**Kick-off: hanging light for greenhouses**

Growers light their crops from fittings hung over the rows. Damp gets in, the gear fails, and one person has to mend it overhead. We need a suspended vapour-tight greenhouse light for two 36 W T8 tubes, which growers already stock. Plan for 50,000 a year.

**Must fit**
- Tubes: 26 mm across, 1,199.4 mm between cap faces, 1,213.6 mm over the pins, G13 caps.
- Supply: 230 V, 50 Hz, class I, 72 W in all, by a three-core cord 7 mm across that comes down from the roof at one end.
- Two wires from the roof. The hung light must bear a proof load of 105 N.
- As an option, two of our stock ceiling brackets: 55 mm wide, at 830 mm centres, with jaws 4 mm high that close to 65 mm on the sides of the body.

**Limits**
- No more than 1,450 mm long, 160 mm wide and 100 mm high, without cord and suspension. Larger fittings shade the crop by day.
- No more than 3 kg.

**Conditions**
- 0 to 40 °C, air near saturation, full sun, hosing down: IP65.
- EN 60598-1, including its 30 N push along a tube against the holder.

**Service**
- One person changes tubes from below without tools, with no more than 45 N of finger force at any point.
- The control gear must hang by itself at least 80 mm below its working place while it is wired, so that both hands are free.

**Cost and making**
- Works cost of 25 euros, tubes and control gear included.
- We make enclosures for electrical fittings. We have no electronics line, so anything with a circuit board is bought in, already approved. Hand assembly may take ten minutes a light.

# The design

The tubes fix the length, the hose fixes the seal, and the person working from below fixes how it opens. The loads are small: 105 N on two wires is 52.5 N each. The load that never goes away is the push of the seal, so I expect that to size most of the plastic.

**Where the gear goes**

One bought, approved electronic ballast drives both tubes. It costs less than two single ones and needs no board from us. Its case is 360 x 30 x 28 mm. In line with the tubes it gives 1,214 + 360 = 1,574 mm before any walls, over the 1,450 limit. Beside them it adds 30 mm to a body that comes out at 138 mm over its fastenings, so 168 against 160. Between them it would fit, but it would stand in the light of both. Stacking the tubes under it adds at least 26 mm to an 88 mm body, so 114 against 100. The ballast therefore lies above the tubes, on the hidden side of a sheet tray whose white underside throws light down. The tubes sit side by side at 48 mm centres, 23 mm below the tray.

The body is a moulded housing above and a clear bowl below, meeting at a rim 1,266 x 132 mm. A housing in 0.8 mm steel would have about 0.25 m² of sheet, or 1.6 kg. That is 1 kg more than plastic and takes the light to about 3.6 kg. I choose UV-stabilised polycarbonate, V0 for the housing because live parts sit in it, with 1.8 mm walls; the bowl has 1.6 mm. From one central gate the melt would run 633 mm through 1.8 mm, 350 times the wall. Five hot-runner drops along the back cut the run to about 170 mm. At 50,000 a year the tools pay.

**Keeping the seal shut**

A moulded gasket would be a 2.7 m loop pushed into a groove by hand. Polyurethane foam dosed into the housing's groove needs no mould and no laying, and bonds as it cures, which serves both the cost and the ten minutes. The groove is 5.6 mm wide at its floor and the foam 6 mm high. The bowl's tongue tapers to an edge 0.7 to 0.9 mm wide, so it sinks in with little force. With the foam squeezed by about a third of its height, I estimate 0.6 x 0.10 MPa x 1.95 mm = 0.12 N/mm, or about 320 N round the loop.

Ten clips, five a side at 270 mm, share that: 32 N each, perhaps 40 N with foam at the hard end of its band. Bowl and housing bow between clips, so I crown the tongue by 0.9 mm there and by 1.4 mm at the ends. With four a side the pitch is 360 mm. If the bow grows with the fourth power, 0.9 mm becomes 2.8 mm, more than the 2.4 mm that the tongue reaches into the foam. A crown that tall would make the seal hang on small differences in the bow. Five it is. A rib across the inside of the housing at each pair of clips keeps its sides from spreading.

Screws would need a tool. Stainless spring clips would work, but ten of them weigh on the cost. Polyamide takes up water in this air and creeps, so the clips are polycarbonate, 30 mm wide and 2.8 mm thick. The pull passes about 6.5 mm inside the knee: 32 x 6.5 / 39 mm³ = 5.3 MPa, and I allow 7.5 MPa for the curve, or 9.4 MPa at 40 N. I want to stay below 14 MPa for a lasting load.

Each clip locks over centre. From its pivot, the round of the bowl's bead lies 28.2 mm away. Adding the radii, 0.7 and 2.4 mm, the hook's nose needs 31.3 mm to pass, and its own centre stands at 30.8 mm. So the bowl must rise slightly more than half a millimetre, about 0.54 mm. I leave 0.5 mm between flange and rim for that, and the clip springs by the rest. The foam gives way, and its push then holds the clip shut.

**Opening it overhead**

Two ribs behind each clip's tab catch the bowl while it is still 3.7 mm low and draw it up, so nobody has to hold 1.3 m of bowl against the foam. Pockets in the bowl leave room for a fingertip. Open clips fold back onto the shoulder.

Loose, the bowl would drop its half kilogram on whoever opens the last clip. That I don't accept overhead, so two nylon straps, each about 225 mm long, tie it to the housing. They let it down some 185 mm, which leaves room for the tubes to come out sideways above it and for the tray to hang. Each is screwed to a boss in the housing's end and to another in the bowl. Both its ends point inward, so it folds between the tubes and away from the seal.

The tray is 0.6 mm galvanised steel, stamped, folded to a channel 106 mm wide and powder coated, with its earth points masked. Screws through the tray would need a driver, so two nylon fixers hold it, each turned 90° by hand. Each turns on a boss and passes a keyhole in the tray. The housing grows more than the steel: over 450 mm and 40 K, about 450 x 55e-6 x 40 = 1.0 mm. The keyhole leaves the 11.6 mm post 1.45 mm each way.

Freed, the tray hangs on two nylon straps. Each is about 140 mm long and anchored 32 mm off the boss, which lets the tray down some 105 mm. The cord has 203 mm between gland and first tie and goes taut only near 120 mm, so the straps take the weight first. With the tubes still in, the tray group weighs about 14 N.

The standard's push on a tube is 30 N at 23 mm, 0.69 N m on thin sheet. Short lengthwise beads beside the holders and a cross bead inboard of them stiffen it there.

**Hanging and wiring**

Each rope ends inside in a 12 mm nipple that bears on a rubber bush, so the light's own weight presses that seal. Treating the 1.8 mm back as a plate 30 mm in radius, 52.5 N gives about 17 MPa, and perhaps twice that at the 6 mm hole. That is under the yield of about 60 MPa, but an hour's load in the heat isn't shown. The undercut seats for the stock brackets are 56 mm long, 65 mm between floors, at 830 mm centres.

The cord enters through an M20 gland with a shielded membrane, so warming air gets out without an open hole. Two ribs hold its lock nut. Cores run to a three-pole block on an insulating film. The earth goes to a stud on the tray and through toothed washers to the ballast's case. Lamp leads run in push-in clips clear of the keyholes.

**Order of assembly**

Foam first, then gland, bushes, wires and the tray's straps, with the housing on its back. The tray is built and wired aside, then the tees of the straps are twisted in, the cord connected and the fixers screwed on. The bowl's straps and the tubes follow, then the bowl, once the straps' free ends are screwed to it, and the clips. Service runs the same way back: clips, bowl, tubes, fixers, tray.

**Check against the brief**

- Size: met. 1,275 mm over the gland, 138 mm over the clips, 88 mm high.
- Mass: met. I carry 2.3 kg as the estimate; adding tray 0.77, tubes 0.35, ballast 0.27 and about 1.2 kg of plastic and small parts gives 2.6 kg. Both are under 3 kg.
- Tubes: met; the holders stand 1,200.5 mm apart, 1.1 mm more than the caps.
- Supply, 230 V class I: met, with the cord in a gland for 6 to 12 mm. 72 W: not shown; the tubes take 2 x 32 = 64 W, so the ballast's data sheet must give a loss of 8 W at most.
- Ceiling brackets: met in size, with 4.2 mm for the jaws. Missed in heat: 830 x 55e-6 x 40 = 1.8 mm of growth meets 1 mm of play, so the seats must be about 1 mm longer.
- Proof load of 105 N: to be tested, at the wire holes above all.
- IP65: to be tested. The foam's squeeze should lie between 26 and 38 % all round, but that rests on how the shells bow. The crown is cut steel-safe and trimmed on first shots.
- 0 to 40 °C: to be tested. 72 W over 0.44 m² at 10 W/m²K warms the skin by about 16 K; the ballast will run hotter. Full sun adds to that, and the ballast's case limit has to be checked with both.
- Sun: to be tested, by ageing the housing, bowl and clips.
- Air near saturation: to be tested over switching cycles, as the membrane passes vapour too.
- EN 60598-1 and its 30 N push: to be tested; a soft coil of steel is the worst case.
- Tubes changed without tools: met; the clips open and the tubes turn out by hand.
- Finger force of 45 N: to be tested. I expect about 30 N, and 38 N with high friction. Hard foam could make that 38 x 40/32 = 48 N, so the hook must pass less far over centre.
- Gear hanging 80 mm down: met, at about 105 mm, though it sways and tilts on its two straps.
- 50,000 a year: met for housing and bowl; two shifts, or 4,000 hours, leave one set of tools 288 s for each. The 500,000 clips get 29 s each, so their tool needs several cavities.
- 25 euros: not costed; quotes for mouldings and bought parts have to be added up before release. The single ballast, dosed foam and moulded clips serve it.
- Ten minutes: to be tested. Snap-in fittings and the dosed seal serve it.

Still open: the clips' half millimetre over centre uses all of the 0.5 mm gap, so if scatter closes the gap, the knee has to spring by the whole amount for a moment. The finger force for that must be worked out, and the gap widened if it passes 45 N. I accept that ten clips take time to open. The bowl's straps come off only with a driver, so it is washed where it hangs. If it slips from the hand, they catch it with a jerk, 4.8 N x 0.185 m = 0.9 J; whether straps, screws and bosses hold that is to be tested. Its centre of gravity lies about 24 mm below the rim and the straps hold it 30 mm below, so it can tip onto its side as it hangs. I don't accept that: the lower bosses must move above the centre of gravity.

design.py (build123d, millimetres) builds the pieces and their assembly, and ends with product, the parts list, where each made piece names the folder of its shop programs. Its other words: bodies: what moves as one, the first standing still; joins: how the copies of a body hold; joints: a tree, each at 0 in the pose drawn; after: joints that move first; holds_by: the pair that keeps a setting, or hand, or load; flexible: thin and springy; stops: copies that meet at the end of a range; cables: drawn only; order: each copy with the way it comes from, and how far; show: about six seconds of the product at work; stands: false if it is held, hung or bolted down; mounted: what a wall, door or bench holds; comes_out: pulls right out; slings: cloth or cord fast to two bodies; bends: pressed aside as the other moves; in_place: wound, tied or threaded where it sits; limbs: a latch, tab or flap that bends as part of its piece; yearly: how many are made in a year; spec: the ratings, loads, sizes and flows of such a product; turn: leaves its place by turning. Part 1 of 2:

FILE: design.py
"""Suspended vapour-tight greenhouse light, 2 x 36 W T8. Y runs along the light; heights count from the underside of the rim."""

import math
from functools import cache

from build123d import *


DRAFT = 1
RIB_DRAFT = 0.6
LEAD_IN = 0.4

# Rim, shared by housing, gasket and diffuser; insets count inward from its outline
LENGTH, WIDTH = 1266, 132
CORNER, BOW = 17, 195  # corner radius; radius of the bowed ends
RIM_H, RIM_ROUND, LEDGE = 13.5, 1.5, 7.5
GROOVE_OUT, GROOVE_IN, LIP_Z = 1.9, 7.5, 1  # gasket groove and its inner lip

# Housing; a row is height, half width, half length, corner radius
WALL = 1.8
TOP = 48
CREASE = (39, 38, 618.5, 14)
SHOULDER = [(RIM_H, WIDTH / 2 - LEDGE, LENGTH / 2 - LEDGE, CORNER - LEDGE), (23, 55.5, 623.5, 11), (32, 48.5, 621, 13), CREASE]
BACK = [CREASE, (43, 37, 617, 13.5), (46, 34.8, 614.5, 12), (47.5, 32, 611.7, 9.5), (TOP, 28.5, 608.2, 6)]
RECESS_W, RECESS_Z, RECESS_R, RECESS_Y = 42, 13, 11, 615.5  # flat for the cable entry in each end, open down to the ledge
ENTRY_D, ENTRY_Z = 20.5, 30  # M20 x 1.5 gland to EN 62444; a socket 32 across reaches its hexagon
NUT_WAY, NUT_RIB_T, NUT_RIB_W, NUT_RIB_Z = 24.8, 1.2, 4, 20  # two ribs hold the lock nut by its flats, so it needs no spanner
SEAT_Y, SEAT_L, SEAT_X, SEAT_Z, SEAT_H = 415, 56, 32.5, 39.5, 4.2  # undercut seats for ceiling brackets
SEAT_TOP_X, SEAT_TOP_Z = 30, 46
HANGER_Y, HANGER_HOLE = 485, 6
RING_D, RING_H = 18, 3  # ring round the sealing bush
RIB_T = 1  # at the tip
FIXER_Y = 450
TRAY_RIB_Y, TRAY_RIB_X = (-560, -FIXER_Y, -135, 135, FIXER_Y, 560), 48
BOSS_D, BOSS_Z, BOSS_PILOT, GUSSET_L, GUSSET_Z = 6, 34, 2.6, 14, 40.5
STOP_T, STOP_Z = 1.4, 36  # the rib that ends a fixer's quarter turn both ways
STRAP_Y, STRAP_BOSS_Z = 432, 37
FRAME = [(22, 37), (40, 29), (49, 21.5), (57, 21.5)]  # half the lower edge of the rib that keeps the housing from spreading at each pair of clips

# Clips
CLIP_COUNT, CLIP_PITCH, CLIP_W, CLIP_T = 5, 270, 30, 2.8
PIVOT_X, PIVOT_Z = 57.6, 25
PIN_D, PIN_L = 4, 3.6
KNEE_Z, KNEE_R, HEEL_R, NOSE_R = 15, 6.5, 0.5, 2.4  # radii of the face toward the light
TAB_Z, TAB_T, TAB_FLARE = -9.5, 2, 30
LAND_X = 64.2  # the hook's land runs in to here; its nose passes 0.55 over centre, 4 degrees out, at about 30 N on the tab
RAMP_ANGLE, RAMP_L, RAMP_TIP, RAMP_T, RAMP_PITCH = 30, 8, 0.6, 1.4, 20  # two ribs behind the tab draw the diffuser in from 3.7 below its seat, where it first meets the foam
CLIP_GAP, HOOK_SPRING = 0.1, 5.4  # gap to the rim; degrees by which the knee springs straight over centre if the diffuser can't rise
CLIP_FREE, CLIP_SWING = 90, 180.5  # clear of the diffuser; folded back until its knee lies on the shoulder
CHEEK_T, CHEEK_GAP, CHEEK_TOP = 2, 0.3, PIVOT_Z + PIN_D / 2 + 0.9
PIN_SEAT_D, SEAT_SLIT = PIN_D + 0.2, 1.1  # the slit lets the outer jaw spring open for the pin
KEEPER_T, KEEPER_LIP = 1.4, 0.55  # beside each cheek, a lip overhangs the end of the pin
PIN_SEAT_Z = PIVOT_Z + (PIN_SEAT_D - PIN_D) / 2  # the gasket pulls the pin to the bottom of its seat

# Diffuser and gasket
BOWL_WALL, FLANGE_T, BOWL_INSET, TONGUE_INSET = 1.6, 1.8, 3.9, 3.7
RIM_GAP = 0.5  # the diffuser can rise so far into the foam as a hook passes over centre; then its flange stops on the rim
FLANGE_Z = -RIM_GAP - FLANGE_T
BOWL = [(FLANGE_Z, WIDTH / 2 - BOWL_INSET, LENGTH / 2 - BOWL_INSET, CORNER - BOWL_INSET), (-14, 58, 626.5, 15), (-26, 48, 623, 16), (-35, 32, 617.5, 14), (-39, 17, 610.5, 9), (-40, 6, 602, 4)]
PRISM_COUNT, PRISM_PITCH, PRISM_H, PRISM_L = 23, 4, 0.6, 1170
POCKET_X, POCKET_L, POCKET_R, POCKET_H = 55.3, 36, 1.5, 22  # room behind each clip for its ramps and a fingertip
CATCH_H, CATCH_ANGLE, CATCH_R, CATCH_L = 0.7, 7, 0.7, 34  # an undercut bead under the flange at each clip
PILOT_PLAY, PILOT_Z, PILOT_T, PILOT_PITCH = 0.3, 3.5, 1, 24  # two ribs at each clip centre the tongue in its groove
BLADE_Z, BLADE_T, BLADE_R = 4, 0.7, 0.3  # the tongue tapers to a narrow round edge, which sinks in with little force
# Shut, each clip carries about 32 N, at 7.5 MPa in its knee, and the foam is squeezed by 31 to 35 % all round (26 to 38 % over the band to which it is bought)
GASKET_H, GASKET_SQUEEZE = 6, 2.4  # how far the tongue reaches in at a clip before anything gives
CROWN, END_CROWN = 0.9, 1.4  # the tongue is higher between the clips and at the ends, by what bowl and housing bow there
HANG = -BOWL[-1][0]  # the rim's height over the lowest point
GROOVE_Z = RIM_H - WALL
TONGUE_Z = GROOVE_Z - GASKET_H + GASKET_SQUEEZE
BLADE_OUT, BLADE_IN = TONGUE_INSET + 0.1, BOWL_INSET + BOWL_WALL - 0.1  # insets where the taper begins

# T8 tube with G13 caps to IEC 60081 and IEC 60061
TUBE_D, TUBE_L, CAP_D, CAP_L = 26, 1199.4, 25.4, 14
G13_PIN_D, G13_PIN_L, G13_PITCH = 2.4, 7.1, 12.7
TUBE_X, TUBE_Z = 24, -18
HOLDER_GAP, HOLDER_W, HOLDER_T, HOLDER_DROP = 1200.5, 28, 10, 23
HOLDER_NECK_W, HOLDER_NECK_T, HOLDER_TOP, HOLDER_POLE, HOLDER_WIRE_Z = 22, 8, 11, 4, 6
HOLDER_ARM_W, HOLDER_BARB = 4, 0.9
HOLDER_Y = (HOLDER_GAP + HOLDER_T) / 2

# Gear tray
TRAY_T, BEND_R = 0.6, 0.5
TRAY_COAT, SNAP_ROOM = 0.06, 0.15  # powder on each face; room under the barbs of all that snaps into the tray
SNAP_GRIP = TRAY_T + 2 * TRAY_COAT + SNAP_ROOM
TRAY_Z = TUBE_Z + HOLDER_DROP
TRAY_TOP = TRAY_Z + TRAY_T
TRAY_L, TRAY_W, TRAY_H, TRAY_FLANGE_L, TRAY_END_W, TRAY_NOTCH = 1230, 106, 16, 1212, 88, 3
SLOT_PLAY, SLOT_R = 0.3, 0.4
KEY_D, KEY_L, KEY_R, KEY_SLOT_W, KEY_SLOT_L, KEY_SLOT_R = 12.2, 14.5, 1.5, 11, 49, 2  # long enough for the housing to grow in the heat
BEAD_L, BEAD_W, BEAD_H, BEAD_R, BEAD_OFFSET, END_BEAD_Y = 96, 8, 2, 3, 31, 580  # beads carry the loads of fixers and lampholders out to the flanges
STAY_L, STAY_W, STAY_H, STAY_R, STAY_PITCH, STAY_Y = 20, 4, 1.5, 1.5, 41.5, 599.5  # short lengthwise beads beside the lampholders' slots keep a tube's push from tipping them
DETENT_D, DETENT_H, DETENT_X, DETENT_Y = 1.5, 0.5, 4.6, 21  # dimples that a fixer's leaves click over, at about 0.2 N m
M4, M4_CLEAR, STUD_L, STUD_HEAD_D, STUD_HEAD_T = 4, 4.5, 8, 6.6, 0.6
TRAY_DROP, DIFFUSER_DROP = 100, 170

# Tray fixers and straps
FIXER_D, FIXER_BORE = 11.6, 8.6
WING_L, WING_W, WING_T, GRIP_H, GRIP_T = 22, 8, 3, 5, 1.6
LEAF_L, LEAF_T, LEAF_SPRING = 12, 1.4, 3.2  # a springy leaf at each tip of the wing; degrees by which a dimple bends it
WING_RAMP, WING_RAMP_ANGLE = 0.7, 30
TOOTH_H, FIXER_END_PLAY, FIXER_TURN = 4.2, 0.2, 90
SCREW_D, SCREW_L, SCREW_HEAD = 3, 8, (7.5, 2.4)
FIXER_PLAY = 0.3
STRAP_W, STRAP_T, EYE_D, EYE_HOLE, STRAP_RUN, STRAP_R = 5, 0.9, 9, 3.4, 65, 11.5
ANCHOR_Y, ANCHOR_EYE, ANCHOR_SLOT_W, ANCHOR_SLOT_L = STRAP_Y - 32, 5.8, 2.4, 12.5
TEE_W, TEE_T, TEE_H = 11, 1.6, 4
EYE_Z = STRAP_BOSS_Z - STRAP_T

# Diffuser straps: each is screwed to a boss in the housing's end and to one in the bowl
UPPER_Y, UPPER_Z, LOWER_Y, LOWER_Z, LONG_RUN = 618.5, 4.2, 606, -30, 92  # 224 of strap, of which 204 are needed
STRAP_PILOT_L = SCREW_L - STRAP_T + 0.3
END_NOTCH_W, END_NOTCH_L = 13, 3  # lets the tray's ends pass the upper bosses and their screws

# Ballast: the usual 360 x 30 x 28 case with 350 between its fixings
BALLAST_L, BALLAST_W, BALLAST_H, BALLAST_FIX = 360, 30, 28, 350
FOOT_W, FOOT_T, DECK_L, DECK_H, CASE_L, CASE_Y = 22, 0.5, 336, 5.6, 296, 6
POLE_PITCH, TERMINAL_T, TERMINAL_H = 5, 7, 12
MAINS_Y, LAMP_X, LAMP_Y = 160, 7, -154

# Terminals and wiring
BLOCK_Y, BLOCK_W, BLOCK_L, BLOCK_H, BLOCK_POLE, FOOT_HOLE = 255, 24, 20, 14, 8, 4
BLOCK_WIRE_Z = 6
SHIELD_W, SHIELD_L, SHIELD_R, SHIELD_HOLE, FILM_T = 36, 44, 3, 4.8, 0.25
EARTH_X, EARTH_Y, LUG_L, LUG_WIRE_Z, WASHER_T, NUT_H = -12, 205, 14, 1.8, 0.8, 3.2
SADDLE_X, SADDLE_Y = 33, (-FIXER_Y, 150, FIXER_Y)  # a clip at each end of each keyhole keeps the lamp leads out of it
TIE_X, TIE_Y, TIE_Z, TIE_W = 14, 320, 8.5, 3.6  # the tie that keeps the cord's pull off the block; all ties hold the cord above the lamp leads
GUIDE_X, GUIDE_OFFSET = 44, 18  # two more ties lead the cord along the flange, past the keyhole
SWING_R, SWING_TURN, LOOP_R = 45, 53, 30  # the slack for the tray's drop lies between them and the gland: 203 of cord, of which 189 are needed
WIRE_D, CORE_D = 2, 2.4

# Suspension and cable entry
ROPE_D, ROPE_L, NIPPLE_D, NIPPLE_T = 1.5, 200, 12, 1.5
BUSH_D, BUSH_T = 14, 2
GLAND_THREAD, GLAND_THREAD_L = 20, 10
CORD_D, GLAND_AF, GLAND_SEAL_T, LOCK_NUT_T = 7, 24, 1.5, 3.5

CLIP_Y = [(i - (CLIP_COUNT - 1) / 2) * CLIP_PITCH for i in range(CLIP_COUNT)]
CHEEK_Y = CLIP_W / 2 + CHEEK_GAP + CHEEK_T / 2
BOSSES = [(0, end * y, z) for y, z in ((FIXER_Y, BOSS_Z), (STRAP_Y, STRAP_BOSS_Z)) for end in (1, -1)]
UPPER_BOSSES = [(0, end * UPPER_Y, UPPER_Z) for end in (1, -1)]
LOWER_BOSSES = [(0, end * LOWER_Y, LOWER_Z) for end in (1, -1)]
SADDLES = [(s * SADDLE_X, y) for y in SADDLE_Y for s in (1, -1)]
TIES = [(GUIDE_X, FIXER_Y + GUIDE_OFFSET), (GUIDE_X, FIXER_Y - GUIDE_OFFSET), (TIE_X, TIE_Y)]
ENTRY = Location((0, RECESS_Y, ENTRY_Z), (-90 + DRAFT, 0, 0))  # its z points out through the far end wall
SIDES = (0, 180)
UP = (Align.CENTER, Align.CENTER, Align.MIN)
DOWN = (Align.CENTER, Align.CENTER, Align.MAX)


def tan(degrees):
    return math.tan(math.radians(degrees))


def plan(z, half_w, half_l, corner, bow=BOW):
    """An outline with straight sides and bowed ends, at height z."""
    side = half_l - bow + math.sqrt(bow**2 - half_w**2)
    with BuildSketch(Plane.XY.offset(z)) as outline:
        with BuildLine():
            for s in (1, -1):
                Line((s * half_w, -s * side), (s * half_w, s * side))
                ThreePointArc((s * half_w, s * side), (0, s * half_l), (-s * half_w, s * side))
        make_face()
        fillet(outline.vertices(), corner)
    return outline.sketch


def rim(z, inset):
    """The rim's outline, set in by the same amount all round."""
    return plan(z, WIDTH / 2 - inset, LENGTH / 2 - inset, CORNER - inset, BOW - inset)


def band(z0, inset, z1, lean):
    """The rim's outline from z0 to z1; it leans inward on the way by lean degrees."""
    with BuildPart() as body:
        loft([rim(z0, inset), rim(z1, inset + abs(z1 - z0) * tan(lean))], ruled=True)
    return body.part


def inside(rows, wall):
    """The rows of the room one wall inside a shell; the first keeps its height and the last is the flat crown."""
    way = math.copysign(1, rows[-1][0] - rows[0][0])
    leans = [[math.atan2(a[i] - b[i], abs(b[0] - a[0])) for a, b in zip(rows, rows[1:])] for i in (1, 2)]
    room = [(rows[0][0], *(size - wall for size in rows[0][1:]))]
    for k, (z, half_w, half_l, corner) in enumerate(rows[1:-1]):
        side, end = ((lean[k] + lean[k + 1]) / 2 for lean in leans)
        rise, inset = wall * math.sin(side), wall * math.cos(side)
        room.append((z - way * rise, half_w - inset, half_l - (wall - rise * math.sin(end)) / math.cos(end), corner - inset))
    return [*room, (rows[-1][0] - way * wall, *rows[-1][1:])]


def turned(part):
    """A feature and its twin on the other side or end."""
    return [part.rotate(Axis.Z, angle) for angle in SIDES]


def end_recess(grow):
    """The recess in an end of the housing, or with grow, the wall behind it."""
    with BuildPart() as recess:
        with BuildSketch(Plane(ENTRY).offset(-grow)) as floor:
            low, half = ENTRY_Z - RECESS_Z + grow, RECESS_W / 2 + grow
            Polygon((-half, low), (-half - 1.5, -25), (half + 1.5, -25), (half, low), align=None)
            fillet(floor.vertices().group_by(Axis.Y)[-1], RECESS_R + grow)
        extrude(amount=14 + grow)
    return recess.part


def seat_slot(reach=10):
    """The undercut of a bracket seat, drawn by a side core."""
    with BuildPart() as slot:
        with BuildSketch(Plane.YZ.offset(SEAT_X)):
            with Locations((0, SEAT_Z + SEAT_H / 2)):
                RectangleRounded(SEAT_L, SEAT_H, 0.6)
        extrude(amount=reach, taper=-DRAFT)
    return slot.part


def seat_step():
    """The lowered top of a bracket seat."""
    with BuildPart() as step:
        with BuildSketch(Plane.XY.offset(SEAT_TOP_Z)):
            with Locations((SEAT_TOP_X + 10, 0)):
                RectangleRounded(20, SEAT_L, 1)
        extrude(amount=4, taper=-5)
    return step.part


def seat_backing():
    """The wall behind a bracket seat."""
    with BuildPart() as backing:
        for x, z, grow in ((SEAT_X, SEAT_Z, 0), (SEAT_TOP_X, SEAT_TOP_Z, 0.4)):
            with BuildSketch(Plane.XY.offset(z - WALL)):
                with Locations((x - WALL + 10, 0)):
                    RectangleRounded(20, SEAT_L + 2 * (WALL + grow), 2)
            extrude(amount=TOP - z + WALL, taper=-DRAFT)
    return backing.part


def cheek_slab(extra=0):
    """What lies between the two drafted faces of a cheek; extra moves the face that looks away from the clip."""
    with BuildPart() as slab:
        with BuildSketch(Plane.XY.offset(RIM_H - 1)):
            with Locations((0, CHEEK_Y + extra / 2)):
                Rectangle(2 * WIDTH, CHEEK_T + extra)
        extrude(amount=20, taper=RIB_DRAFT)
    return slab.part


def cheeks():
    """The two ribs that carry a clip. Each seat is open upward, with no undercut; the keeper's scallop beside it is drawn by a side core."""
    r, foot, back, lip = PIN_SEAT_D / 2, RIM_H - 1, 48, PIN_SEAT_Z + PIN_D / 2
    crest = [(PIVOT_X - r - 0.1, CHEEK_TOP + 0.5), (back, CHEEK_TOP + 4.6), (back, foot)]
    jaw = [(64.2, foot), (64, 19), (PIVOT_X + r + 1.1, CHEEK_TOP), (PIVOT_X + r + 0.4, CHEEK_TOP), (PIVOT_X + r + 0.03, lip), (PIVOT_X + r, PIN_SEAT_Z), (PIVOT_X - r, PIN_SEAT_Z)]
    with BuildPart() as keeper:
        with BuildSketch(Plane.XZ):
            Polygon((PIVOT_X - r + 0.8, foot), (PIVOT_X - r + KEEPER_LIP, lip), *crest, align=None)
            with Locations((PIVOT_X, PIN_SEAT_Z)):
                Circle(r, mode=Mode.SUBTRACT)
        extrude(amount=CLIP_W, both=True)
        add(cheek_slab(KEEPER_T), mode=Mode.INTERSECT)
        add(cheek_slab(), mode=Mode.SUBTRACT)
    with BuildPart() as ribs:
        with BuildSketch(Plane.XZ):
            Polygon(*jaw, *crest, align=None)
            with Locations((PIVOT_X, PIN_SEAT_Z)):
                Circle(r, mode=Mode.SUBTRACT)
                Polygon((-SEAT_SLIT / 2, 0), (-SEAT_SLIT / 2 + 0.1, -9), (SEAT_SLIT / 2 - 0.1, -9), (SEAT_SLIT / 2, 0), align=None, mode=Mode.SUBTRACT)
        extrude(amount=CLIP_W, both=True)
        add(cheek_slab(), mode=Mode.INTERSECT)
        add(keeper.part)
        mirror(about=Plane.XZ)
    return ribs.part


def frame_rib():
    """A rib across the inside of the back, from shoulder to shoulder; it clears ballast, cord and tray."""
    side = [*FRAME, (FRAME[-1][0], TOP)]
    with BuildPart() as rib:
        with BuildSketch(Plane.XZ):
            Polygon(*side, *[(-x, z) for x, z in reversed(side)], align=None)
        extrude(amount=2 * RIB_T, both=True)
        with BuildSketch(Plane.XY.offset(FRAME[-1][1] - 1)):
            Rectangle(WIDTH, RIB_T)
        extrude(amount=TOP, taper=-RIB_DRAFT, mode=Mode.INTERSECT)
    return rib.part


def inner_ribs():
    """Tray ribs, bosses for fixers and straps, stop ribs, nut ribs and hanger rings, all drawn up past the housing's back."""
    with BuildPart() as ribs:
        with BuildSketch(Plane.XY.offset(TRAY_Z + TRAY_H)):
            with Locations([(s * (TRAY_RIB_X + 5), y) for y in TRAY_RIB_Y for s in (1, -1)]):
                Rectangle(10, RIB_T)
        extrude(amount=20, taper=-RIB_DRAFT)
        for x, y, z in BOSSES + UPPER_BOSSES:
            with BuildSketch(Plane.XY.offset(z + LEAD_IN), mode=Mode.PRIVATE) as tip:
                with Locations((x, y)):
                    Circle(BOSS_D / 2)
            extrude(tip.sketch, amount=TOP - z, taper=-RIB_DRAFT)
            extrude(tip.sketch, amount=-LEAD_IN, taper=45)
        with BuildSketch(Plane.XY.offset(GUSSET_Z)):
            with Locations([(x, y) for x, y, _ in BOSSES]):
                Rectangle(GUSSET_L, RIB_T)
        extrude(amount=TOP - GUSSET_Z, taper=-RIB_DRAFT)
        with BuildSketch(Plane.XY.offset(STOP_Z)):
            with Locations((0, FIXER_Y), (0, -FIXER_Y)):
                Rectangle(STOP_T, GUSSET_L)
        extrude(amount=TOP - STOP_Z, taper=-RIB_DRAFT)
        with BuildSketch(Plane.XY.offset(NUT_RIB_Z)):
            with GridLocations(NUT_WAY + NUT_RIB_T, 2 * (RECESS_Y - WALL), 2, 2):
                Rectangle(NUT_RIB_T, 2 * NUT_RIB_W)
        extrude(amount=TOP - NUT_RIB_Z, taper=-RIB_DRAFT)
        for d, taper, mode in ((RING_D, -DRAFT, Mode.ADD), (RING_D - 2.4 * RIB_T, DRAFT, Mode.SUBTRACT)):
            with BuildSketch(Plane.XY.offset(TOP - WALL - RING_H)):
                with Locations((0, HANGER_Y), (0, -HANGER_Y)):
                    Circle(d / 2)
            extrude(amount=RING_H + WALL, taper=taper, mode=mode)
    return ribs.part


def housing_room():
    """The room inside the housing, less all that stands in it."""
    rows = inside(SHOULDER + BACK[1:], WALL)
    with BuildPart() as room:
        loft([plan(*rows[0]), plan(-1, *(size + 0.25 for size in rows[0][1:]))], ruled=True)
        loft([plan(*row) for row in rows[: len(SHOULDER)]])
        loft([plan(*row) for row in rows[len(SHOULDER) - 1 :]])
        add(turned(end_recess(WALL)), mode=Mode.SUBTRACT)
        with Locations((0, SEAT_Y), (0, -SEAT_Y)):
            add(turned(seat_backing()), mode=Mode.SUBTRACT)
        add(inner_ribs(), mode=Mode.SUBTRACT)
        with Locations([(0, y) for y in CLIP_Y]):
            add(frame_rib(), mode=Mode.SUBTRACT)
    return room.part


def groove():
    """The gasket groove and the room under its inner lip."""
    with BuildPart() as channel:
        add(band(GROOVE_Z, GROOVE_OUT, -1, -DRAFT))
        add(band(GROOVE_Z, GROOVE_IN, LIP_Z, DRAFT), mode=Mode.SUBTRACT)
    return channel.part


@cache
def housing_moulding():
    """The housing as it leaves the mould, with both cable entries shut."""
    with BuildPart() as flange:
        add(band(0, 0, RIM_H, DRAFT))
        fillet(flange.edges().group_by(Axis.Z)[-1], RIM_ROUND)
    with BuildPart() as housing:
        loft([plan(*row) for row in SHOULDER])
        loft([plan(*row) for row in BACK])
        add(turned(end_recess(0)), mode=Mode.SUBTRACT)
        add(flange.part)
        with Locations((0, SEAT_Y), (0, -SEAT_Y)):
            add(turned(seat_slot()) + turned(seat_step()), mode=Mode.SUBTRACT)
        with Locations([(0, y) for y in CLIP_Y]):
            add(turned(cheeks()))
        add(housing_room(), mode=Mode.SUBTRACT)
        add(groove(), mode=Mode.SUBTRACT)
        for x, y, z in BOSSES:
            with Locations((x, y, z)):
                Cone(BOSS_PILOT / 2 + 0.05, BOSS_PILOT / 2 - 0.07, TOP - WALL - z + 0.3, align=UP, mode=Mode.SUBTRACT)
        with Locations(UPPER_BOSSES):
            Cone(BOSS_PILOT / 2 + 0.05, BOSS_PILOT / 2 - 0.07, STRAP_PILOT_L, align=UP, mode=Mode.SUBTRACT)
        with Locations((0, HANGER_Y, TOP), (0, -HANGER_Y, TOP)):
            Cylinder(HANGER_HOLE / 2, 2 * WALL, align=DOWN, mode=Mode.SUBTRACT)
    return housing.part


def make_housing():
    with BuildPart() as housing:
        add(housing_moulding())
        with Locations(ENTRY):
            Cylinder(ENTRY_D / 2, 4 * WALL, mode=Mode.SUBTRACT)
    return housing.part


def prisms(room):
    """The ribs along the inside of the bowl that spread the light."""
    floor = lambda x: min(point.Z for point, _ in room.find_intersection_points(Axis((x, 0, 0), (0, 0, -1))))
    half = 0.4 * PRISM_PITCH
    with BuildPart() as ribs:
        with BuildSketch(Plane.XZ):
            for i in range(PRISM_COUNT):
                x = (i - (PRISM_COUNT - 1) / 2) * PRISM_PITCH
                Polygon((x - half, floor(x - half) - 0.3), (x + half, floor(x + half) - 0.3), (x, floor(x) + PRISM_H), align=None)
        extrude(amount=PRISM_L / 2, both=True)
    return ribs.part


def clip_pocket(grow):
    """The pocket in the bowl behind a clip, or with grow, the wall behind it."""
    with BuildPart() as pocket:
        with BuildSketch(Plane.XY.offset(-RIM_GAP if grow else FLANGE_Z)):
            with Locations((POCKET_X + 10, 0)):
                RectangleRounded(20 + 2 * grow, POCKET_L + 2 * grow, POCKET_R + grow)
        extrude(amount=-POCKET_H, taper=-DRAFT)
    return pocket.part


def catch_z(x):
    """The height of the face in which catch and hook meet; it rises toward the bowl."""
    return FLANGE_Z - CATCH_H + (WIDTH / 2 - x) * tan(CATCH_ANGLE)


def catch():
    """The bead that a hook holds by; its round edge runs on the clip's ramps."""
    edge, root, top = WIDTH / 2 - FLANGE_T * tan(2 * DRAFT) - 0.05, POCKET_X + 4, -RIM_GAP - 0.5
    with BuildPart() as bead:
        with BuildSketch(Plane.XZ) as side:
            Polygon((root, catch_z(root)), (edge, catch_z(edge)), (edge + 0.03, top), (root, top), align=None)
            fillet(side.vertices().sort_by(Axis.Y)[0], CATCH_R)
        extrude(amount=CATCH_L / 2, both=True)
    return bead.part


def pilots():
    """Two ribs across the tongue that slide between the groove's walls, and end under the foam in a lead-in."""
    outer = WIDTH / 2 - GROOVE_OUT + GROOVE_Z * tan(DRAFT) - PILOT_PLAY
    inner = WIDTH / 2 - GROOVE_IN - GROOVE_Z * tan(DRAFT) + PILOT_PLAY
    top = GROOVE_Z - GASKET_H - RIM_GAP
    with BuildPart() as ribs:
        with BuildSketch(Plane.XY.offset(-RIM_GAP)):
            with Locations([((outer + inner) / 2, s * PILOT_PITCH / 2) for s in (1, -1)]):
                Rectangle(outer - inner, PILOT_T)
        extrude(amount=top + RIM_GAP, taper=DRAFT)
        chamfer(ribs.edges().group_by(Axis.Z)[-1].filter_by(Axis.Y), top - PILOT_Z)
    return ribs.part


def blade():
    """The sealing edge of the tongue: lowest at the clips and crowned between them, so that it presses the foam evenly once the shells have bowed."""
    middle, top, rise = (GROOVE_OUT + GROOVE_IN) / 2, TONGUE_Z + END_CROWN + 0.1, 2 * END_CROWN / (LENGTH / 2 - CLIP_Y[-1])
    crest = sorted([*[(y, TONGUE_Z) for y in CLIP_Y], *[(y + CLIP_PITCH / 2, TONGUE_Z + CROWN) for y in CLIP_Y[:-1]], *[(s * LENGTH / 2, TONGUE_Z + END_CROWN) for s in (1, -1)]])
    with BuildPart() as edge:
        loft([rim(BLADE_Z, BLADE_OUT), rim(top, middle - BLADE_T / 2)], ruled=True)
        loft([rim(BLADE_Z, BLADE_IN), rim(top, middle + BLADE_T / 2)], ruled=True, mode=Mode.SUBTRACT)
        with BuildSketch(Plane.YZ):
            with BuildLine():
                Spline(*crest, tangents=[(1, -rise), *[(1, 0)] * (len(crest) - 2), (1, rise)])
                Polyline(crest[-1], (LENGTH / 2, top + 1), (-LENGTH / 2, top + 1), crest[0])
            make_face()
        extrude(amount=WIDTH, both=True, mode=Mode.SUBTRACT)
        fillet(edge.faces().sort_by(Axis.Z)[-1].edges(), BLADE_R)
    return edge.part


def make_diffuser():
    rows = inside(BOWL, BOWL_WALL)
    stations = [(0, y) for y in CLIP_Y]
    with BuildPart() as room:
        loft([plan(*row) for row in rows])
        loft([plan(*rows[0]), rim(BLADE_Z, BLADE_IN)], ruled=True)
        with Locations(stations):
            add(turned(clip_pocket(BOWL_WALL)), mode=Mode.SUBTRACT)
        with Locations(LOWER_BOSSES):
            Cone(BOSS_D / 2 + 0.1, BOSS_D / 2, HANG + LOWER_Z, align=DOWN, mode=Mode.SUBTRACT)
    with BuildPart() as diffuser:
        loft([plan(*row) for row in BOWL])
        with Locations(stations):
            add(turned(clip_pocket(0)), mode=Mode.SUBTRACT)
        add(band(-RIM_GAP, 0, FLANGE_Z, 2 * DRAFT))
        loft([rim(-RIM_GAP, TONGUE_INSET), rim(BLADE_Z, BLADE_OUT)], ruled=True)
        add(room.part, mode=Mode.SUBTRACT)
        add(blade())
        add(prisms(room.part))
        with Locations(stations):
            add(turned(catch()) + turned(pilots()))
        with Locations(LOWER_BOSSES):
            Cone(BOSS_PILOT / 2 - 0.07, BOSS_PILOT / 2 + 0.05, STRAP_PILOT_L, align=DOWN, mode=Mode.SUBTRACT)
    return diffuser.part


def way(degrees):
    return Vector(1, 0).rotate(Axis.Z, degrees)


def nose_centre():
    """The middle of the round by which a hook rides over its bead, from the pivot."""
    return Vector(LAND_X - PIVOT_X, catch_z(LAND_X) - PIVOT_Z) - way(90 - CATCH_ANGLE) * NOSE_R


def clip_line(depth):
    """A clip's line from its pivot by knee, heel and nose to the tip of its tab, and its radii; depth is 0 on the face toward the light and 1 on the outer face."""
    knee, tab = Vector(WIDTH / 2 + CLIP_GAP + CLIP_T / 2 - PIVOT_X, KNEE_Z - PIVOT_Z), way(TAB_FLARE - 90)
    flare = nose_centre() - way(TAB_FLARE) * (NOSE_R - TAB_T / 2)
    tip = flare + tab * ((TAB_Z - PIVOT_Z - flare.Y) / tab.Y)
    leaves = [(Vector(), knee.normalized(), CLIP_T), (knee, way(-90), CLIP_T), (nose_centre() + way(90 - CATCH_ANGLE) * (NOSE_R - CLIP_T / 2), way(180 - CATCH_ANGLE), CLIP_T), (tip, tab, TAB_T)]
    lines = [Axis(through + along.rotate(Axis.Z, 90) * (depth - 0.5) * thickness, along) for through, along, thickness in leaves]
    points = [lines[0].position, *(a.intersect(b) for a, b in zip(lines, lines[1:])), lines[-1].position]
    return [(p.X, p.Y) for p in points], [KNEE_R + depth * CLIP_T, HEEL_R + depth * CLIP_T, NOSE_R - depth * TAB_T]


def clip_ramps():
    """Two ribs that run on from the nose, down and inward."""
    start = nose_centre() + way(90 + RAMP_ANGLE) * (NOSE_R - 0.01)
    end = start - way(RAMP_ANGLE) * RAMP_L
    tip = Vector(clip_line(0.5)[0][-1])
    with BuildPart() as ramps:
        with BuildSketch(Plane.XZ):
            Polygon(start, end, end - Vector(0, RAMP_TIP), tip - Vector(0, TAB_T / 4), nose_centre() - way(TAB_FLARE) * (NOSE_R - TAB_T / 2), align=None)
        extrude(amount=CLIP_W / 2, both=True)
        with BuildSketch(Plane.YZ.offset(end.X)):
            with GridLocations(RAMP_PITCH, 1, 2, 1):
                Rectangle(RAMP_T, 4 * PIVOT_Z)
        extrude(amount=12, taper=-DRAFT, mode=Mode.INTERSECT)
    return ramps.part


def make_clip():
    """Its origin is the pivot. The hook lies outboard of the pivot and is undercut, so the gasket's push keeps it shut."""
    (inner, inner_radii), (outer, outer_radii) = clip_line(0), clip_line(1)
    with BuildPart() as clip:
        with BuildSketch(Plane.XZ):
            with BuildLine():
                FilletPolyline(*inner, radius=inner_radii)
                TangentArc(inner[-1], outer[-1], tangent=way(TAB_FLARE - 90))
                FilletPolyline(*outer, radius=outer_radii)
                Line(outer[0], inner[0])
            make_face()
            Circle(PIN_D / 2)
        extrude(amount=CLIP_W / 2, both=True)
        Cylinder(PIN_D / 2, CLIP_W + 2 * PIN_L, rotation=(90, 0, 0))
        ends = clip.edges().group_by(Axis.Y)
        chamfer(ends[0] + ends[-1], 0.3)
        add(clip_ramps())
    return clip.part


def channel(width, height, thickness, radius=BEND_R):
    """The section of a U of sheet, in XZ, that stands on z = 0."""
    x, z = (width - thickness) / 2, thickness / 2
    with BuildSketch(Plane.XZ) as section:
        with BuildLine():
            FilletPolyline((-x, height), (-x, z), (x, z), (x, height), radius=radius + thickness / 2)
        trace(line_width=thickness)
    return section.sketch


def tongue(width, thickness, flange_l, length, end_w, notch):
    """The corners of the flat end of a channel, beyond its flanges."""
    root = width / 2 - BEND_R - thickness - notch
    return [(root, flange_l / 2), (end_w / 2, length / 2), (-end_w / 2, length / 2), (-root, flange_l / 2)]


TRAY_TONGUE = tongue(TRAY_W, TRAY_T, TRAY_FLANGE_L, TRAY_L, TRAY_END_W, TRAY_NOTCH)
FEET = [(s * BLOCK_POLE, BLOCK_Y) for s in (1, -1)]
BALLAST_HOLES = [(0, s * BALLAST_FIX / 2) for s in (1, -1)]
BEADS = [(0, end * y) for end in (1, -1) for y in (FIXER_Y - BEAD_OFFSET, FIXER_Y + BEAD_OFFSET, END_BEAD_Y)]
STAYS = [(i * STAY_PITCH, end * STAY_Y) for end in (1, -1) for i in (-1, 0, 1)]
DETENTS = [(s * DETENT_X, end * FIXER_Y + s * DETENT_Y) for end in (1, -1) for s in (1, -1)]
STUDS = [(EARTH_X, EARTH_Y), *BALLAST_HOLES]
TRAY_HOLES = [*[(at, FOOT_HOLE) for at in [*FEET, *SADDLES, *TIES]], *[(at, M4) for at in STUDS]]


def tray_windows():
    """The slots for lampholders and strap anchors, and the keyholes that the fixers' wings pass."""
    with BuildSketch() as windows:
        with GridLocations(2 * TUBE_X, 2 * HOLDER_Y, 2, 2):
            RectangleRounded(HOLDER_NECK_W + SLOT_PLAY, HOLDER_NECK_T + SLOT_PLAY, SLOT_R)
        with Locations((0, ANCHOR_Y), (0, -ANCHOR_Y)):
            RectangleRounded(ANCHOR_SLOT_W, ANCHOR_SLOT_L, SLOT_R)
            RectangleRounded(ANCHOR_EYE, ANCHOR_EYE, KEY_R)
        with Locations((0, FIXER_Y), (0, -FIXER_Y)):
            RectangleRounded(KEY_SLOT_L, KEY_SLOT_W, KEY_SLOT_R)
            RectangleRounded(KEY_D, KEY_L, KEY_R)
        with Locations((0, TRAY_L / 2), (0, -TRAY_L / 2)):
            RectangleRounded(END_NOTCH_W, 2 * END_NOTCH_L, KEY_R)
    return windows.sketch


def bead(across, along, height, radius):
    """The solid under the upper face of a bead, which stands on z = 0."""
    with BuildPart() as form:
        with BuildSketch(Plane.XY.offset(height)):
            RectangleRounded(across, along, radius)
        extrude(amount=-height, taper=-45)
    return form.part


def make_gear_tray():
    with BuildPart() as tray:
        extrude(channel(TRAY_W, TRAY_H, TRAY_T), amount=TRAY_FLANGE_L / 2, both=True)
        with BuildSketch():
            for angle in SIDES:
                Polygon(*TRAY_TONGUE, align=None, rotation=angle)
        extrude(amount=TRAY_T)
        for z, mode in ((TRAY_T, Mode.ADD), (0, Mode.SUBTRACT)):
            with Locations([(x, y, z) for x, y in BEADS]):
                add(bead(BEAD_L, BEAD_W, BEAD_H, BEAD_R), mode=mode)
            with Locations([(x, y, z) for x, y in STAYS]):
                add(bead(STAY_W, STAY_L, STAY_H, STAY_R), mode=mode)
        for z, mode in ((0, Mode.ADD), (TRAY_T, Mode.SUBTRACT)):
            with Locations([(x, y, z) for x, y in DETENTS]):
                Cone(DETENT_D / 2, DETENT_D / 2 + DETENT_H, DETENT_H, align=DOWN, mode=mode)
        for at, d in TRAY_HOLES:
            with Locations(at):
                Hole(d / 2)
        extrude(tray_windows(), amount=TRAY_T, mode=Mode.SUBTRACT)
    return tray.part


def make_tray_fixer():
    """A hollow post with a ramped wing, two detent leaves and two finger fins; z = 0 is the face that carries the tray.
    The two teeth on its top meet the housing's stop rib, locked and open."""
    top, web = STOP_Z - FIXER_END_PLAY - TRAY_Z, BOSS_Z - TRAY_Z
    taper, eye = top * tan(RIB_DRAFT), (BOSS_D + FIXER_PLAY) / 2
    with BuildPart() as fixer:
        with BuildSketch(Plane.XY.offset(-WING_RAMP)) as wing:
            RectangleRounded(WING_L + 2 * LEAF_L, WING_W, 2)
        extrude(wing.sketch, amount=WING_RAMP - LEAF_T)
        extrude(wing.sketch, amount=WING_RAMP, taper=90 - WING_RAMP_ANGLE)
        with BuildSketch(Plane.XY.offset(-LEAF_T)) as root:
            Rectangle(WING_L, WING_W)
        extrude(root.sketch, amount=LEAF_T - WING_T, taper=DRAFT)
        with BuildSketch(Plane.XZ) as post:
            Polygon((0, -WING_T), (FIXER_D / 2, -WING_T), (FIXER_D / 2, 1), (FIXER_D / 2 - taper, top), (0, top), align=None)
        revolve(post.sketch, axis=Axis.Z)
        with BuildSketch(Plane.XY.offset(-WING_T)) as fins:
            with GridLocations((WING_L + FIXER_BORE) / 2, 1, 2, 1):
                RectangleRounded((WING_L - FIXER_BORE) / 2 - 0.4, GRIP_T, 0.6)
        extrude(fins.sketch, amount=-GRIP_H, taper=DRAFT)
        with BuildSketch(Plane.XZ) as bore:
            Polygon((0, -WING_T), (FIXER_BORE / 2, -WING_T), (FIXER_BORE / 2 - taper, web), (eye, web), (eye, top), (0, top), align=None)
        revolve(bore.sketch, axis=Axis.Z, mode=Mode.SUBTRACT)
        with BuildSketch(Plane.XY.offset(top)) as teeth:
            Circle(FIXER_D / 2 - taper)
            Circle(eye, mode=Mode.SUBTRACT)
            with Locations([(-s * (FIXER_D + STOP_T) / 2, s * (FIXER_D + STOP_T) / 2) for s in (1, -1)]):
                Rectangle(FIXER_D, FIXER_D, mode=Mode.INTERSECT)
        extrude(teeth.sketch, amount=TOOTH_H, taper=RIB_DRAFT)
        chamfer(fixer.edges().group_by(Axis.Z)[-1], 1.5 * LEAD_IN)
    return fixer.part


def make_tray_strap():
    """Folded as it lies in the shut light; its origin is under the middle of the eye. Its tee goes through the tray's slot with a quarter twist."""
    y, tray, mid = ANCHOR_Y - STRAP_Y, TRAY_Z - EYE_Z, STRAP_T / 2
    low = mid - 2 * STRAP_R
    with BuildPart() as strap:
        with BuildSketch(Plane.YZ):
            with BuildLine():
                Line((0, mid), (-STRAP_RUN, mid))
                ThreePointArc((-STRAP_RUN, mid), (-STRAP_RUN - STRAP_R, mid - STRAP_R), (-STRAP_RUN, low))
                FilletPolyline((-STRAP_RUN, low), (y, low), (y, tray - TEE_H / 2), radius=4)
            trace(line_width=STRAP_T)
        extrude(amount=STRAP_W / 2, both=True)
        with BuildSketch(Plane.YZ):
            for z, height in ((tray - FIXER_PLAY - TEE_H / 2, TEE_H), (tray + TRAY_T + FIXER_PLAY + TEE_T / 2, TEE_T)):
                with Locations((y, z)):
                    RectangleRounded(TEE_T, height, 0.5)
        extrude(amount=TEE_W / 2, both=True, taper=DRAFT)
        Cylinder(EYE_D / 2, STRAP_T, align=UP)
        Cylinder(EYE_HOLE / 2, STRAP_T, align=UP, mode=Mode.SUBTRACT)
    return strap.part


def make_diffuser_strap():
    """Folded as it lies in the shut light, between the tubes; its origin is under the middle of the upper eye."""
    y, low, mid = LOWER_Y - UPPER_Y, LOWER_Z - UPPER_Z + STRAP_T, STRAP_T / 2
    with BuildPart() as strap:
        with BuildSketch(Plane.YZ):
            with BuildLine():
                Line((0, mid), (-LONG_RUN, mid))
                ThreePointArc((-LONG_RUN, mid), (-LONG_RUN + low / 2, mid + low / 2), (-LONG_RUN, mid + low))
                Line((-LONG_RUN, mid + low), (y, mid + low))
            trace(line_width=STRAP_T)
        extrude(amount=STRAP_W / 2, both=True)
        with Locations((0, 0, 0), (0, y, low)):
            Cylinder(EYE_D / 2, STRAP_T, align=UP)
            Cylinder(EYE_HOLE / 2, STRAP_T, align=UP, mode=Mode.SUBTRACT)
    return strap.part


def make_insulating_sheet():
    with BuildPart() as sheet:
        with BuildSketch():
            RectangleRounded(SHIELD_W, SHIELD_L, SHIELD_R)
            with GridLocations(2 * BLOCK_POLE, 1, 2, 1):
                Circle(SHIELD_HOLE / 2, mode=Mode.SUBTRACT)
        extrude(amount=FILM_T)
    return sheet.part


# Bought parts


def make_gasket():
    """Two-part foam, dosed into the groove as one loop; it rises to a dome and bonds there. Drawn unsqueezed, as bowl and housing are drawn unbowed."""
    with BuildPart() as gasket:
        extrude(rim(0, GROOVE_OUT), amount=-GASKET_H)
        extrude(rim(0, GROOVE_IN), amount=-GASKET_H, mode=Mode.SUBTRACT)
        fillet(gasket.edges().group_by(Axis.Z)[0], 1.5)
    return gasket.part


def poles(count):
    return [(i - (count - 1) / 2) * POLE_PITCH for i in range(count)]


MAINS_PINS = [(x, MAINS_Y) for x in poles(2)]
LAMP_PINS = {s: [(s * LAMP_X, LAMP_Y + y) for y in poles(4)] for s in (1, -1)}


def make_ballast():
    """A steel case, crimped shut up to the terminals, that is earthed through its two feet."""
    with BuildPart() as ballast:
        with BuildSketch():
            RectangleRounded(FOOT_W, BALLAST_L, 3)
            with Locations(BALLAST_HOLES):
                SlotOverall(M4_CLEAR + 1, M4_CLEAR, rotation=90, mode=Mode.SUBTRACT)
        extrude(amount=FOOT_T)
        Box(BALLAST_W, DECK_L, DECK_H, align=UP)
        with Locations((0, CASE_Y)):
            Box(BALLAST_W, CASE_L, BALLAST_H, align=UP)
        fillet(ballast.edges().group_by(Axis.Z)[-1], 1.5)
        with Locations((0, CASE_Y, DECK_H)):
            with GridLocations(BALLAST_W, CASE_L / 3, 2, 3):
                Box(1, 8, 2, mode=Mode.SUBTRACT)
    return ballast.part


def make_ballast_terminal(count):
    with BuildPart() as terminal:
        Box(count * POLE_PITCH, TERMINAL_T, TERMINAL_H, align=UP)
        with Locations([(x, 0, TERMINAL_H) for x in poles(count)]):
            Cylinder(WIRE_D / 2 + 0.1, 7, align=DOWN, mode=Mode.SUBTRACT)
    return terminal.part


def make_tube():
    with BuildPart() as tube:
        Cylinder(TUBE_D / 2, TUBE_L - 2 * CAP_L, rotation=(90, 0, 0))
        Cylinder(CAP_D / 2, TUBE_L, rotation=(90, 0, 0))
        with GridLocations(G13_PITCH, 1, 2, 1):
            Cylinder(G13_PIN_D / 2, TUBE_L + 2 * G13_PIN_L, rotation=(90, 0, 0))
    return tube.part


def make_lampholder():
    """G13 turn-type holder whose rigid neck fills a push-through slot, with a barbed arm let into each side. Its origin is on the tube's axis, in the face that meets the cap."""
    way, arm, above = G13_PIN_D + 0.1, HOLDER_NECK_W / 2, HOLDER_DROP + SNAP_GRIP
    with BuildPart() as holder:
        with BuildSketch(Plane.XZ):
            Circle(HOLDER_W / 2)
            Rectangle(HOLDER_W, HOLDER_DROP, align=(Align.CENTER, Align.MIN))
        extrude(amount=-HOLDER_T)
        fillet(holder.faces().sort_by(Axis.Y)[-1].edges().filter_by_position(Axis.Z, -HOLDER_W, HOLDER_DROP - 1), 1.5)
        with BuildSketch(Plane.XZ):
            Circle((G13_PITCH + way) / 2)
            Circle((G13_PITCH - way) / 2, mode=Mode.SUBTRACT)
            with Locations((0, G13_PITCH / 2)):
                Rectangle(way, HOLDER_W, align=(Align.CENTER, Align.MAX))
        extrude(amount=-G13_PIN_L - 0.4, mode=Mode.SUBTRACT)
        with Locations((0, HOLDER_T / 2, HOLDER_DROP)):
            Box(HOLDER_NECK_W, HOLDER_NECK_T, HOLDER_TOP, align=UP)
            with GridLocations(HOLDER_NECK_W, 1, 2, 1):
                Box(6, HOLDER_ARM_W + 1, HOLDER_TOP, align=UP, mode=Mode.SUBTRACT)
        with BuildSketch(Plane.XZ.offset(-HOLDER_T / 2)):
            top = above + HOLDER_TOP
            side = [(arm - 3, HOLDER_DROP), (arm - 3, top - 2), (arm - 1.1, top - 2), (arm - 1.1, above), (arm + HOLDER_BARB, above), (arm, above + 4), (arm, top - 1), (arm - 1, top)]
            Polygon(*side, *[(-u, v) for u, v in reversed(side)], align=None)
        extrude(amount=HOLDER_ARM_W / 2, both=True)
        with Locations([(s * HOLDER_POLE, 0, HOLDER_DROP + HOLDER_WIRE_Z) for s in (1, -1)]):
            Cylinder(WIRE_D / 2 + 0.1, 12, rotation=(90, 0, 0), mode=Mode.SUBTRACT)
    return holder.part


def snap_peg(d, grip):
    """A split peg under z = 0 that snaps through a hole of d; its barb begins grip below."""
    r = d / 2 - 0.05
    with BuildPart() as peg:
        with BuildSketch(Plane.XZ):
            Polygon((0, 0), (r, 0), (r, -grip), (r + 0.45, -grip), (r - 0.5, -grip - 3.5), (0, -grip - 3.5), align=None)
        revolve(axis=Axis.Z)
        Box(0.4 * d, 2 * d, grip + 4, align=DOWN, mode=Mode.SUBTRACT)
    return peg.part


def make_terminal_block():
    with BuildPart() as block:
        Box(BLOCK_W, BLOCK_L, BLOCK_H, align=UP)
        chamfer(block.edges().filter_by(Axis.X).group_by(Axis.Z)[-1], 3)
        with Locations((0, 0, BLOCK_WIRE_Z)):
            with GridLocations(BLOCK_POLE, BLOCK_L, 3, 2):
                Cylinder(CORE_D / 2 + 0.2, 12, rotation=(90, 0, 0), mode=Mode.SUBTRACT)
        with Locations((0, 0, BLOCK_H)):
            with GridLocations(BLOCK_POLE, 8, 3, 2):
                Box(5, 5, 1.5, align=UP)
        with GridLocations(2 * BLOCK_POLE, 1, 2, 1):
            add(snap_peg(FOOT_HOLE, SNAP_GRIP + FILM_T))
    return block.part


def make_wire_clip():
    with BuildPart() as clip:
        with BuildSketch(Plane.XZ):
            RectangleRounded(10, 8, 1.5, align=(Align.CENTER, Align.MIN))
            with Locations((0, 1.5)):
                RectangleRounded(7.6, 5.3, 0.8, align=(Align.CENTER, Align.MIN), mode=Mode.SUBTRACT)
            with Locations((0, 7)):
                Rectangle(1, 3, mode=Mode.SUBTRACT)
        extrude(amount=2.5, both=True)
        add(snap_peg(FOOT_HOLE, SNAP_GRIP))
    return clip.part


def make_cord_tie():
    with BuildPart() as tie:
        Box(6, 6, TIE_Z - CORD_D / 2 + 1, align=UP)
        with Locations(Location((0, 0, TIE_Z), (90, 0, 0))):
            Cylinder(CORD_D / 2 + 1.2, TIE_W)
            Hole(CORD_D / 2)
        add(snap_peg(FOOT_HOLE, SNAP_GRIP))
    return tie.part


def make_cable_gland():
    """Slots in the flats of its hexagon lead to a membrane inside, out of a jet's way, that lets the warming air out."""
    with BuildPart() as gland:
        Cylinder(GLAND_THREAD / 2, GLAND_THREAD_L, align=DOWN)
        Cylinder(GLAND_THREAD / 2, 10, align=UP)
        for z, height in ((0, 5), (8, 10)):
            with BuildSketch(Plane.XY.offset(z)):
                RegularPolygon(GLAND_AF / 2, 6, major_radius=False)
            extrude(amount=height)
        with Locations((0, 0, 18)):
            Cylinder(GLAND_AF / 2 - 0.5, 7, align=UP)
        fillet(gland.edges().group_by(Axis.Z)[-1], 5.5)
        with Locations((0, 0, 2.5)):
            with PolarLocations(GLAND_AF / 2, 6, start_angle=30):
                Box(2, 4, 1, mode=Mode.SUBTRACT)
        Hole(CORD_D / 2)
    return gland.part


def make_ring(bore, outside, thickness):
    with BuildPart() as ring:
        Cylinder(outside / 2, thickness, align=UP)
        Hole(bore / 2)
    return ring.part


def make_nut(thread, across, height):
    with BuildPart() as nut:
        with BuildSketch():
            RegularPolygon(across / 2, 6, major_radius=False)
            Circle(thread / 2, mode=Mode.SUBTRACT)
        extrude(amount=height)
    return nut.part


def make_flange_screw():
    """A pan head with a cross recess."""
    d, length, (head_d, head_h) = SCREW_D, SCREW_L, SCREW_HEAD
    with BuildPart() as screw:
        Cylinder(head_d / 2, head_h, align=UP)
        fillet(screw.edges().group_by(Axis.Z)[-1], head_h / 2)
        Cylinder(d / 2, length, align=DOWN)
        chamfer(screw.edges().group_by(Axis.Z)[0], 0.12 * d)
        with Locations((0, 0, head_h)):
            for angle in (0, 90):
                Box(d, 0.2 * d, 0.6 * head_h, rotation=(0, 0, angle), align=DOWN, mode=Mode.SUBTRACT)
    return screw.part


def make_clinch_stud():
    """The sheet flows into its ribbed neck; z = 0 is the face of its head."""
    with BuildPart() as stud:
        Cylinder(STUD_HEAD_D / 2, STUD_HEAD_T, align=DOWN)
        Cylinder(M4 / 2 + 0.04, TRAY_T, align=UP)
        Cylinder(M4 / 2, STUD_L, align=UP)
        chamfer(stud.edges().group_by(Axis.Z)[-1], LEAD_IN)
    return stud.part


def make_earth_lug():
    with BuildPart() as lug:
        with BuildSketch():
            Circle(4)
            Rectangle(4, LUG_L, align=(Align.CENTER, Align.MIN))
            Circle(2.15, mode=Mode.SUBTRACT)
        extrude(amount=WASHER_T)
        with BuildSketch(Plane.XZ.offset(-LUG_L)):
            with Locations((0, LUG_WIRE_Z)):
                Circle(LUG_WIRE_Z + 0.2)
                Circle(WIRE_D / 2 + 0.1, mode=Mode.SUBTRACT)
        extrude(amount=7)
    return lug.part


def make_sealing_bush():
    """z = 0 is the inside of the housing's back."""
    with BuildPart() as bush:
        Cylinder(BUSH_D / 2, BUSH_T, align=DOWN)
        Cylinder(HANGER_HOLE / 2 + 0.35, WALL + 0.8, align=UP)
        chamfer(bush.edges().group_by(Axis.Z)[-1], 0.7)
        Hole(ROPE_D / 2 - 0.1)
    return bush.part


def make_suspension_wire():
    """z = 0 is the face of its swaged nipple."""
    with BuildPart() as wire:
        Cylinder(ROPE_D / 2, ROPE_L, align=UP)
        Cylinder(NIPPLE_D / 2, NIPPLE_T, align=DOWN)
        Cylinder(2, 8, align=DOWN)
    return wire.part


def at(x, y, z, rx=0, ry=0, rz=0):
    """A place in the hanging light."""
    return Location((x, y, HANG + z), (rx, ry, rz))

LIGHT = at(0, 0, 0)
DECK_TOP = TRAY_TOP + DECK_H
CLIPS = [(s, y) for s in (1, -1) for y in CLIP_Y]
ENDS = ((1, 0), (-1, 180))
GLAND_FACE = 0.8 * GLAND_SEAL_T
LUG_Z = TRAY_TOP + WASHER_T
WASHERS = [*[(EARTH_X, EARTH_Y, LUG_Z + s * WASHER_T) for s in (-1, 1)], *[(x, y, TRAY_TOP + FOOT_T) for x, y in BALLAST_HOLES]]

if __name__ == "__main__":
    clip, tube, lampholder, fixer, strap = make_clip(), make_tube(), make_lampholder(), make_tray_fixer(), make_tray_strap()
    wire_clip, cord_tie, lamp_terminal = make_wire_clip(), make_cord_tie(), make_ballast_terminal(4)
    bush, suspension_wire, diffuser_strap = make_sealing_bush(), make_suspension_wire(), make_diffuser_strap()
    screw, stud = make_flange_screw(), make_clinch_stud()
    nut, toothed_washer = make_nut(M4, 7, NUT_H), make_ring(4.3, 8, WASHER_T)
    assembly = Compound(children=[
        LIGHT * make_housing(),  # Housing-1
        at(0, 0, GROOVE_Z) * make_gasket(),  # Gasket-1
        LIGHT * make_diffuser(),  # Diffuser-1
        *[at(s * PIVOT_X, y, PIVOT_Z, rz=90 - 90 * s) * clip for s, y in CLIPS],  # Clip
        *[at(0, s * HANGER_Y, TOP - WALL) * bush for s in (1, -1)],  # Sealing bush
        *[at(0, s * HANGER_Y, TOP - WALL - BUSH_T) * suspension_wire for s in (1, -1)],  # Suspension wire
        LIGHT * ENTRY * Pos(0, 0, GLAND_FACE) * make_cable_gland(),  # Cable gland-1
        LIGHT * ENTRY * Pos(0, 0, (GLAND_FACE - GLAND_SEAL_T) / 2) * make_ring(GLAND_THREAD, GLAND_AF, GLAND_SEAL_T),  # Gland washer-1
        LIGHT * ENTRY * Location((0, 0, -WALL - LOCK_NUT_T), (0, 0, 30)) * make_nut(GLAND_THREAD, GLAND_AF, LOCK_NUT_T),  # Gland lock nut-1
        *[at(0, s * STRAP_Y, EYE_Z, rz=turn) * strap for s, turn in ENDS],  # Tray strap
        *[at(0, s * STRAP_Y, EYE_Z, rx=180) * screw for s in (1, -1)],  # Strap screw
        *[at(0, s * UPPER_Y, UPPER_Z - STRAP_T, rz=turn) * diffuser_strap for s, turn in ENDS],  # Diffuser strap
        *[at(0, s * UPPER_Y, UPPER_Z - STRAP_T, rx=180) * screw for s in (1, -1)],  # Upper strap screw
        *[at(0, s * LOWER_Y, LOWER_Z + STRAP_T) * screw for s in (1, -1)],  # Lower strap screw
        *[at(0, s * FIXER_Y, TRAY_Z, rz=90) * fixer for s in (1, -1)],  # Tray fixer
        *[at(0, s * FIXER_Y, BOSS_Z, rx=180) * screw for s in (1, -1)],  # Fixer screw
        at(0, 0, TRAY_Z) * make_gear_tray(),  # Gear tray-1
        *[at(x, s * HOLDER_GAP / 2, TUBE_Z, rz=turn) * lampholder for s, turn in ENDS for x in (TUBE_X, -TUBE_X)],  # Lampholder
        *[at(x, 0, TUBE_Z) * tube for x in (TUBE_X, -TUBE_X)],  # Lamp tube
        *[at(x, y, TRAY_TOP) * wire_clip for x, y in SADDLES],  # Wire clip
        *[at(x, y, TRAY_TOP) * cord_tie for x, y in TIES],  # Cord tie
        at(0, BLOCK_Y, TRAY_TOP) * make_insulating_sheet(),  # Insulating sheet-1
        at(0, BLOCK_Y, TRAY_TOP + FILM_T) * make_terminal_block(),  # Terminal block-1
        *[at(x, y, TRAY_Z) * stud for x, y in STUDS],  # Clinch stud
        *[at(x, y, z) * toothed_washer for x, y, z in WASHERS],  # Toothed washer
        at(EARTH_X, EARTH_Y, LUG_Z + 2 * WASHER_T) * nut,  # Earth nut-1
        at(EARTH_X, EARTH_Y, LUG_Z) * make_earth_lug(),  # Earth lug-1
        at(0, 0, TRAY_TOP) * make_ballast(),  # Ballast-1
        at(0, MAINS_Y, DECK_TOP) * make_ballast_terminal(2),  # Mains terminal-1
        *[at(s * LAMP_X, LAMP_Y, DECK_TOP, rz=90) * lamp_terminal for s in (1, -1)],  # Lamp terminal
        *[at(x, y, TRAY_TOP + FOOT_T + WASHER_T) * nut for x, y in BALLAST_HOLES],  # Ballast nut
    ])


def copies(name, count):
    return [f"{name}-{i + 1}" for i in range(count)]


def point(x, y, z):
    return [x, y, HANG + z]


def wire(d, finish, *stops):
    """A stop is body, (x, y, z) and the way the wire runs there."""
    return {"d": d, "finish": finish, "through": [[body, point(*place), list(way)] for body, place, way in stops]}


def lamp_lead(side, end, inner):
    """From a pole of a lamp terminal, over the ballast's wall and along the tray to a lampholder."""
    x, y = LAMP_PINS[side][{(-1, 1): 0, (-1, 0): 1, (1, 0): 2, (1, 1): 3}[end, inner]]
    lane, pole = side * (SADDLE_X + (-1.5 if inner else 1.5)), side * (TUBE_X + (-HOLDER_POLE if inner else HOLDER_POLE))
    top, run, along = DECK_TOP + TERMINAL_H, TRAY_TOP + 3.5, (0, end, 0)
    stops = [((x, y, top - 7), (0, 0, 1)), ((x, y, top + 4), (0, 0, 1)), ((x + side * 9, y, top + 13), (side, 0, 0)), ((lane, y + end * 18, top + 4), (0, end, -0.8)), ((lane, y + end * 60, run), along)]
    stops += [((lane, y, run), along) for y in sorted(SADDLE_Y)[::end] if (y - LAMP_Y) * end > 0]
    stops += [((lane, end * (HOLDER_Y - 70), run), along), ((pole, end * (HOLDER_Y - 15), TRAY_Z + HOLDER_WIRE_Z), along), ((pole, end * (HOLDER_Y + 1), TRAY_Z + HOLDER_WIRE_Z), along)]
    return wire(WIRE_D, "white plastic", *[("tray", *stop) for stop in stops])


BACKWARD, DOWNWARD = (0, -1, 0), (0, 0, -1)
POLE_Z = TRAY_TOP + FILM_T + BLOCK_WIRE_Z
SHEATH_END = (TIE_X, TIE_Y - 10, TRAY_TOP + TIE_Z)


def cord_loop(high, low):
    """From the gland the cord swings out to the far side of the tray, and turns back across it to the first tie; it sinks from high to low on the way."""
    swing, last = way(-SWING_TURN) * 2 * SWING_R, Vector(GUIDE_X - LOOP_R, TIES[0][1] + TIE_W / 2)
    far = Vector(swing.X - 2 * SWING_R, last.Y + 2 * LOOP_R)
    bends = [(far + Vector(SWING_R, 0) - swing, SWING_R, (-90, -90 - SWING_TURN)), (far + Vector(LOOP_R, 0), -LOOP_R, (-90, -45, 0)), (last, LOOP_R, (0, -45))]  # centre, radius to the right, headings
    spots = [(centre + way(heading + 90) * radius, way(heading)) for centre, radius, headings in bends for heading in headings]
    fall = (high - low) / len(spots)
    return [("frame" if i < 2 else "tray", (p.X, p.Y, high - i * fall), (along.X, along.Y, -fall / LOOP_R if i else 0)) for i, (p, along) in enumerate(spots)]


def supply_cord():
    """From above the light through a drip loop and the gland, in a loop that gives the tray its drop, and through the ties past the keyhole."""
    gland = lambda z: tuple((ENTRY * Pos(0, 0, z)).position)
    held = SHEATH_END[2]
    return wire(CORD_D, "#cfcbc0 plastic",
                ("frame", (-74, 640, 244), (-0.2, 0, -1)), ("frame", (-108, 640, 40), (0, 0.1, -1)), ("frame", (-78, 668, 0), (1, 0.9, -0.1)), ("frame", (-28, 690, 15), (1, -0.1, 0.45)),
                ("frame", gland(32), BACKWARD), ("frame", gland(-GLAND_THREAD_L), BACKWARD), *cord_loop(gland(-GLAND_THREAD_L)[2], held),
                *[("tray", (x, y + side * TIE_W / 2, held), BACKWARD) for x, y in TIES for side in (1, -1)], ("tray", SHEATH_END, BACKWARD))


def core(pole, finish):
    x = pole * BLOCK_POLE
    return wire(CORE_D, finish, ("tray", (SHEATH_END[0] + pole * 1.5, *SHEATH_END[1:]), BACKWARD), ("tray", (x, BLOCK_Y + 18, POLE_Z), BACKWARD), ("tray", (x, BLOCK_Y + 4, POLE_Z), BACKWARD))


def mains_lead(pole, pin, finish):
    x, top = pole * BLOCK_POLE, DECK_TOP + TERMINAL_H
    stops = [((x, BLOCK_Y - 4, POLE_Z), BACKWARD), ((x, BLOCK_Y - 20, POLE_Z), BACKWARD), ((pin[0], pin[1] + 12, top + 13), BACKWARD), ((*pin, top + 2), DOWNWARD), ((*pin, top - 7), DOWNWARD)]
    return wire(WIRE_D, finish, *[("tray", *stop) for stop in stops])
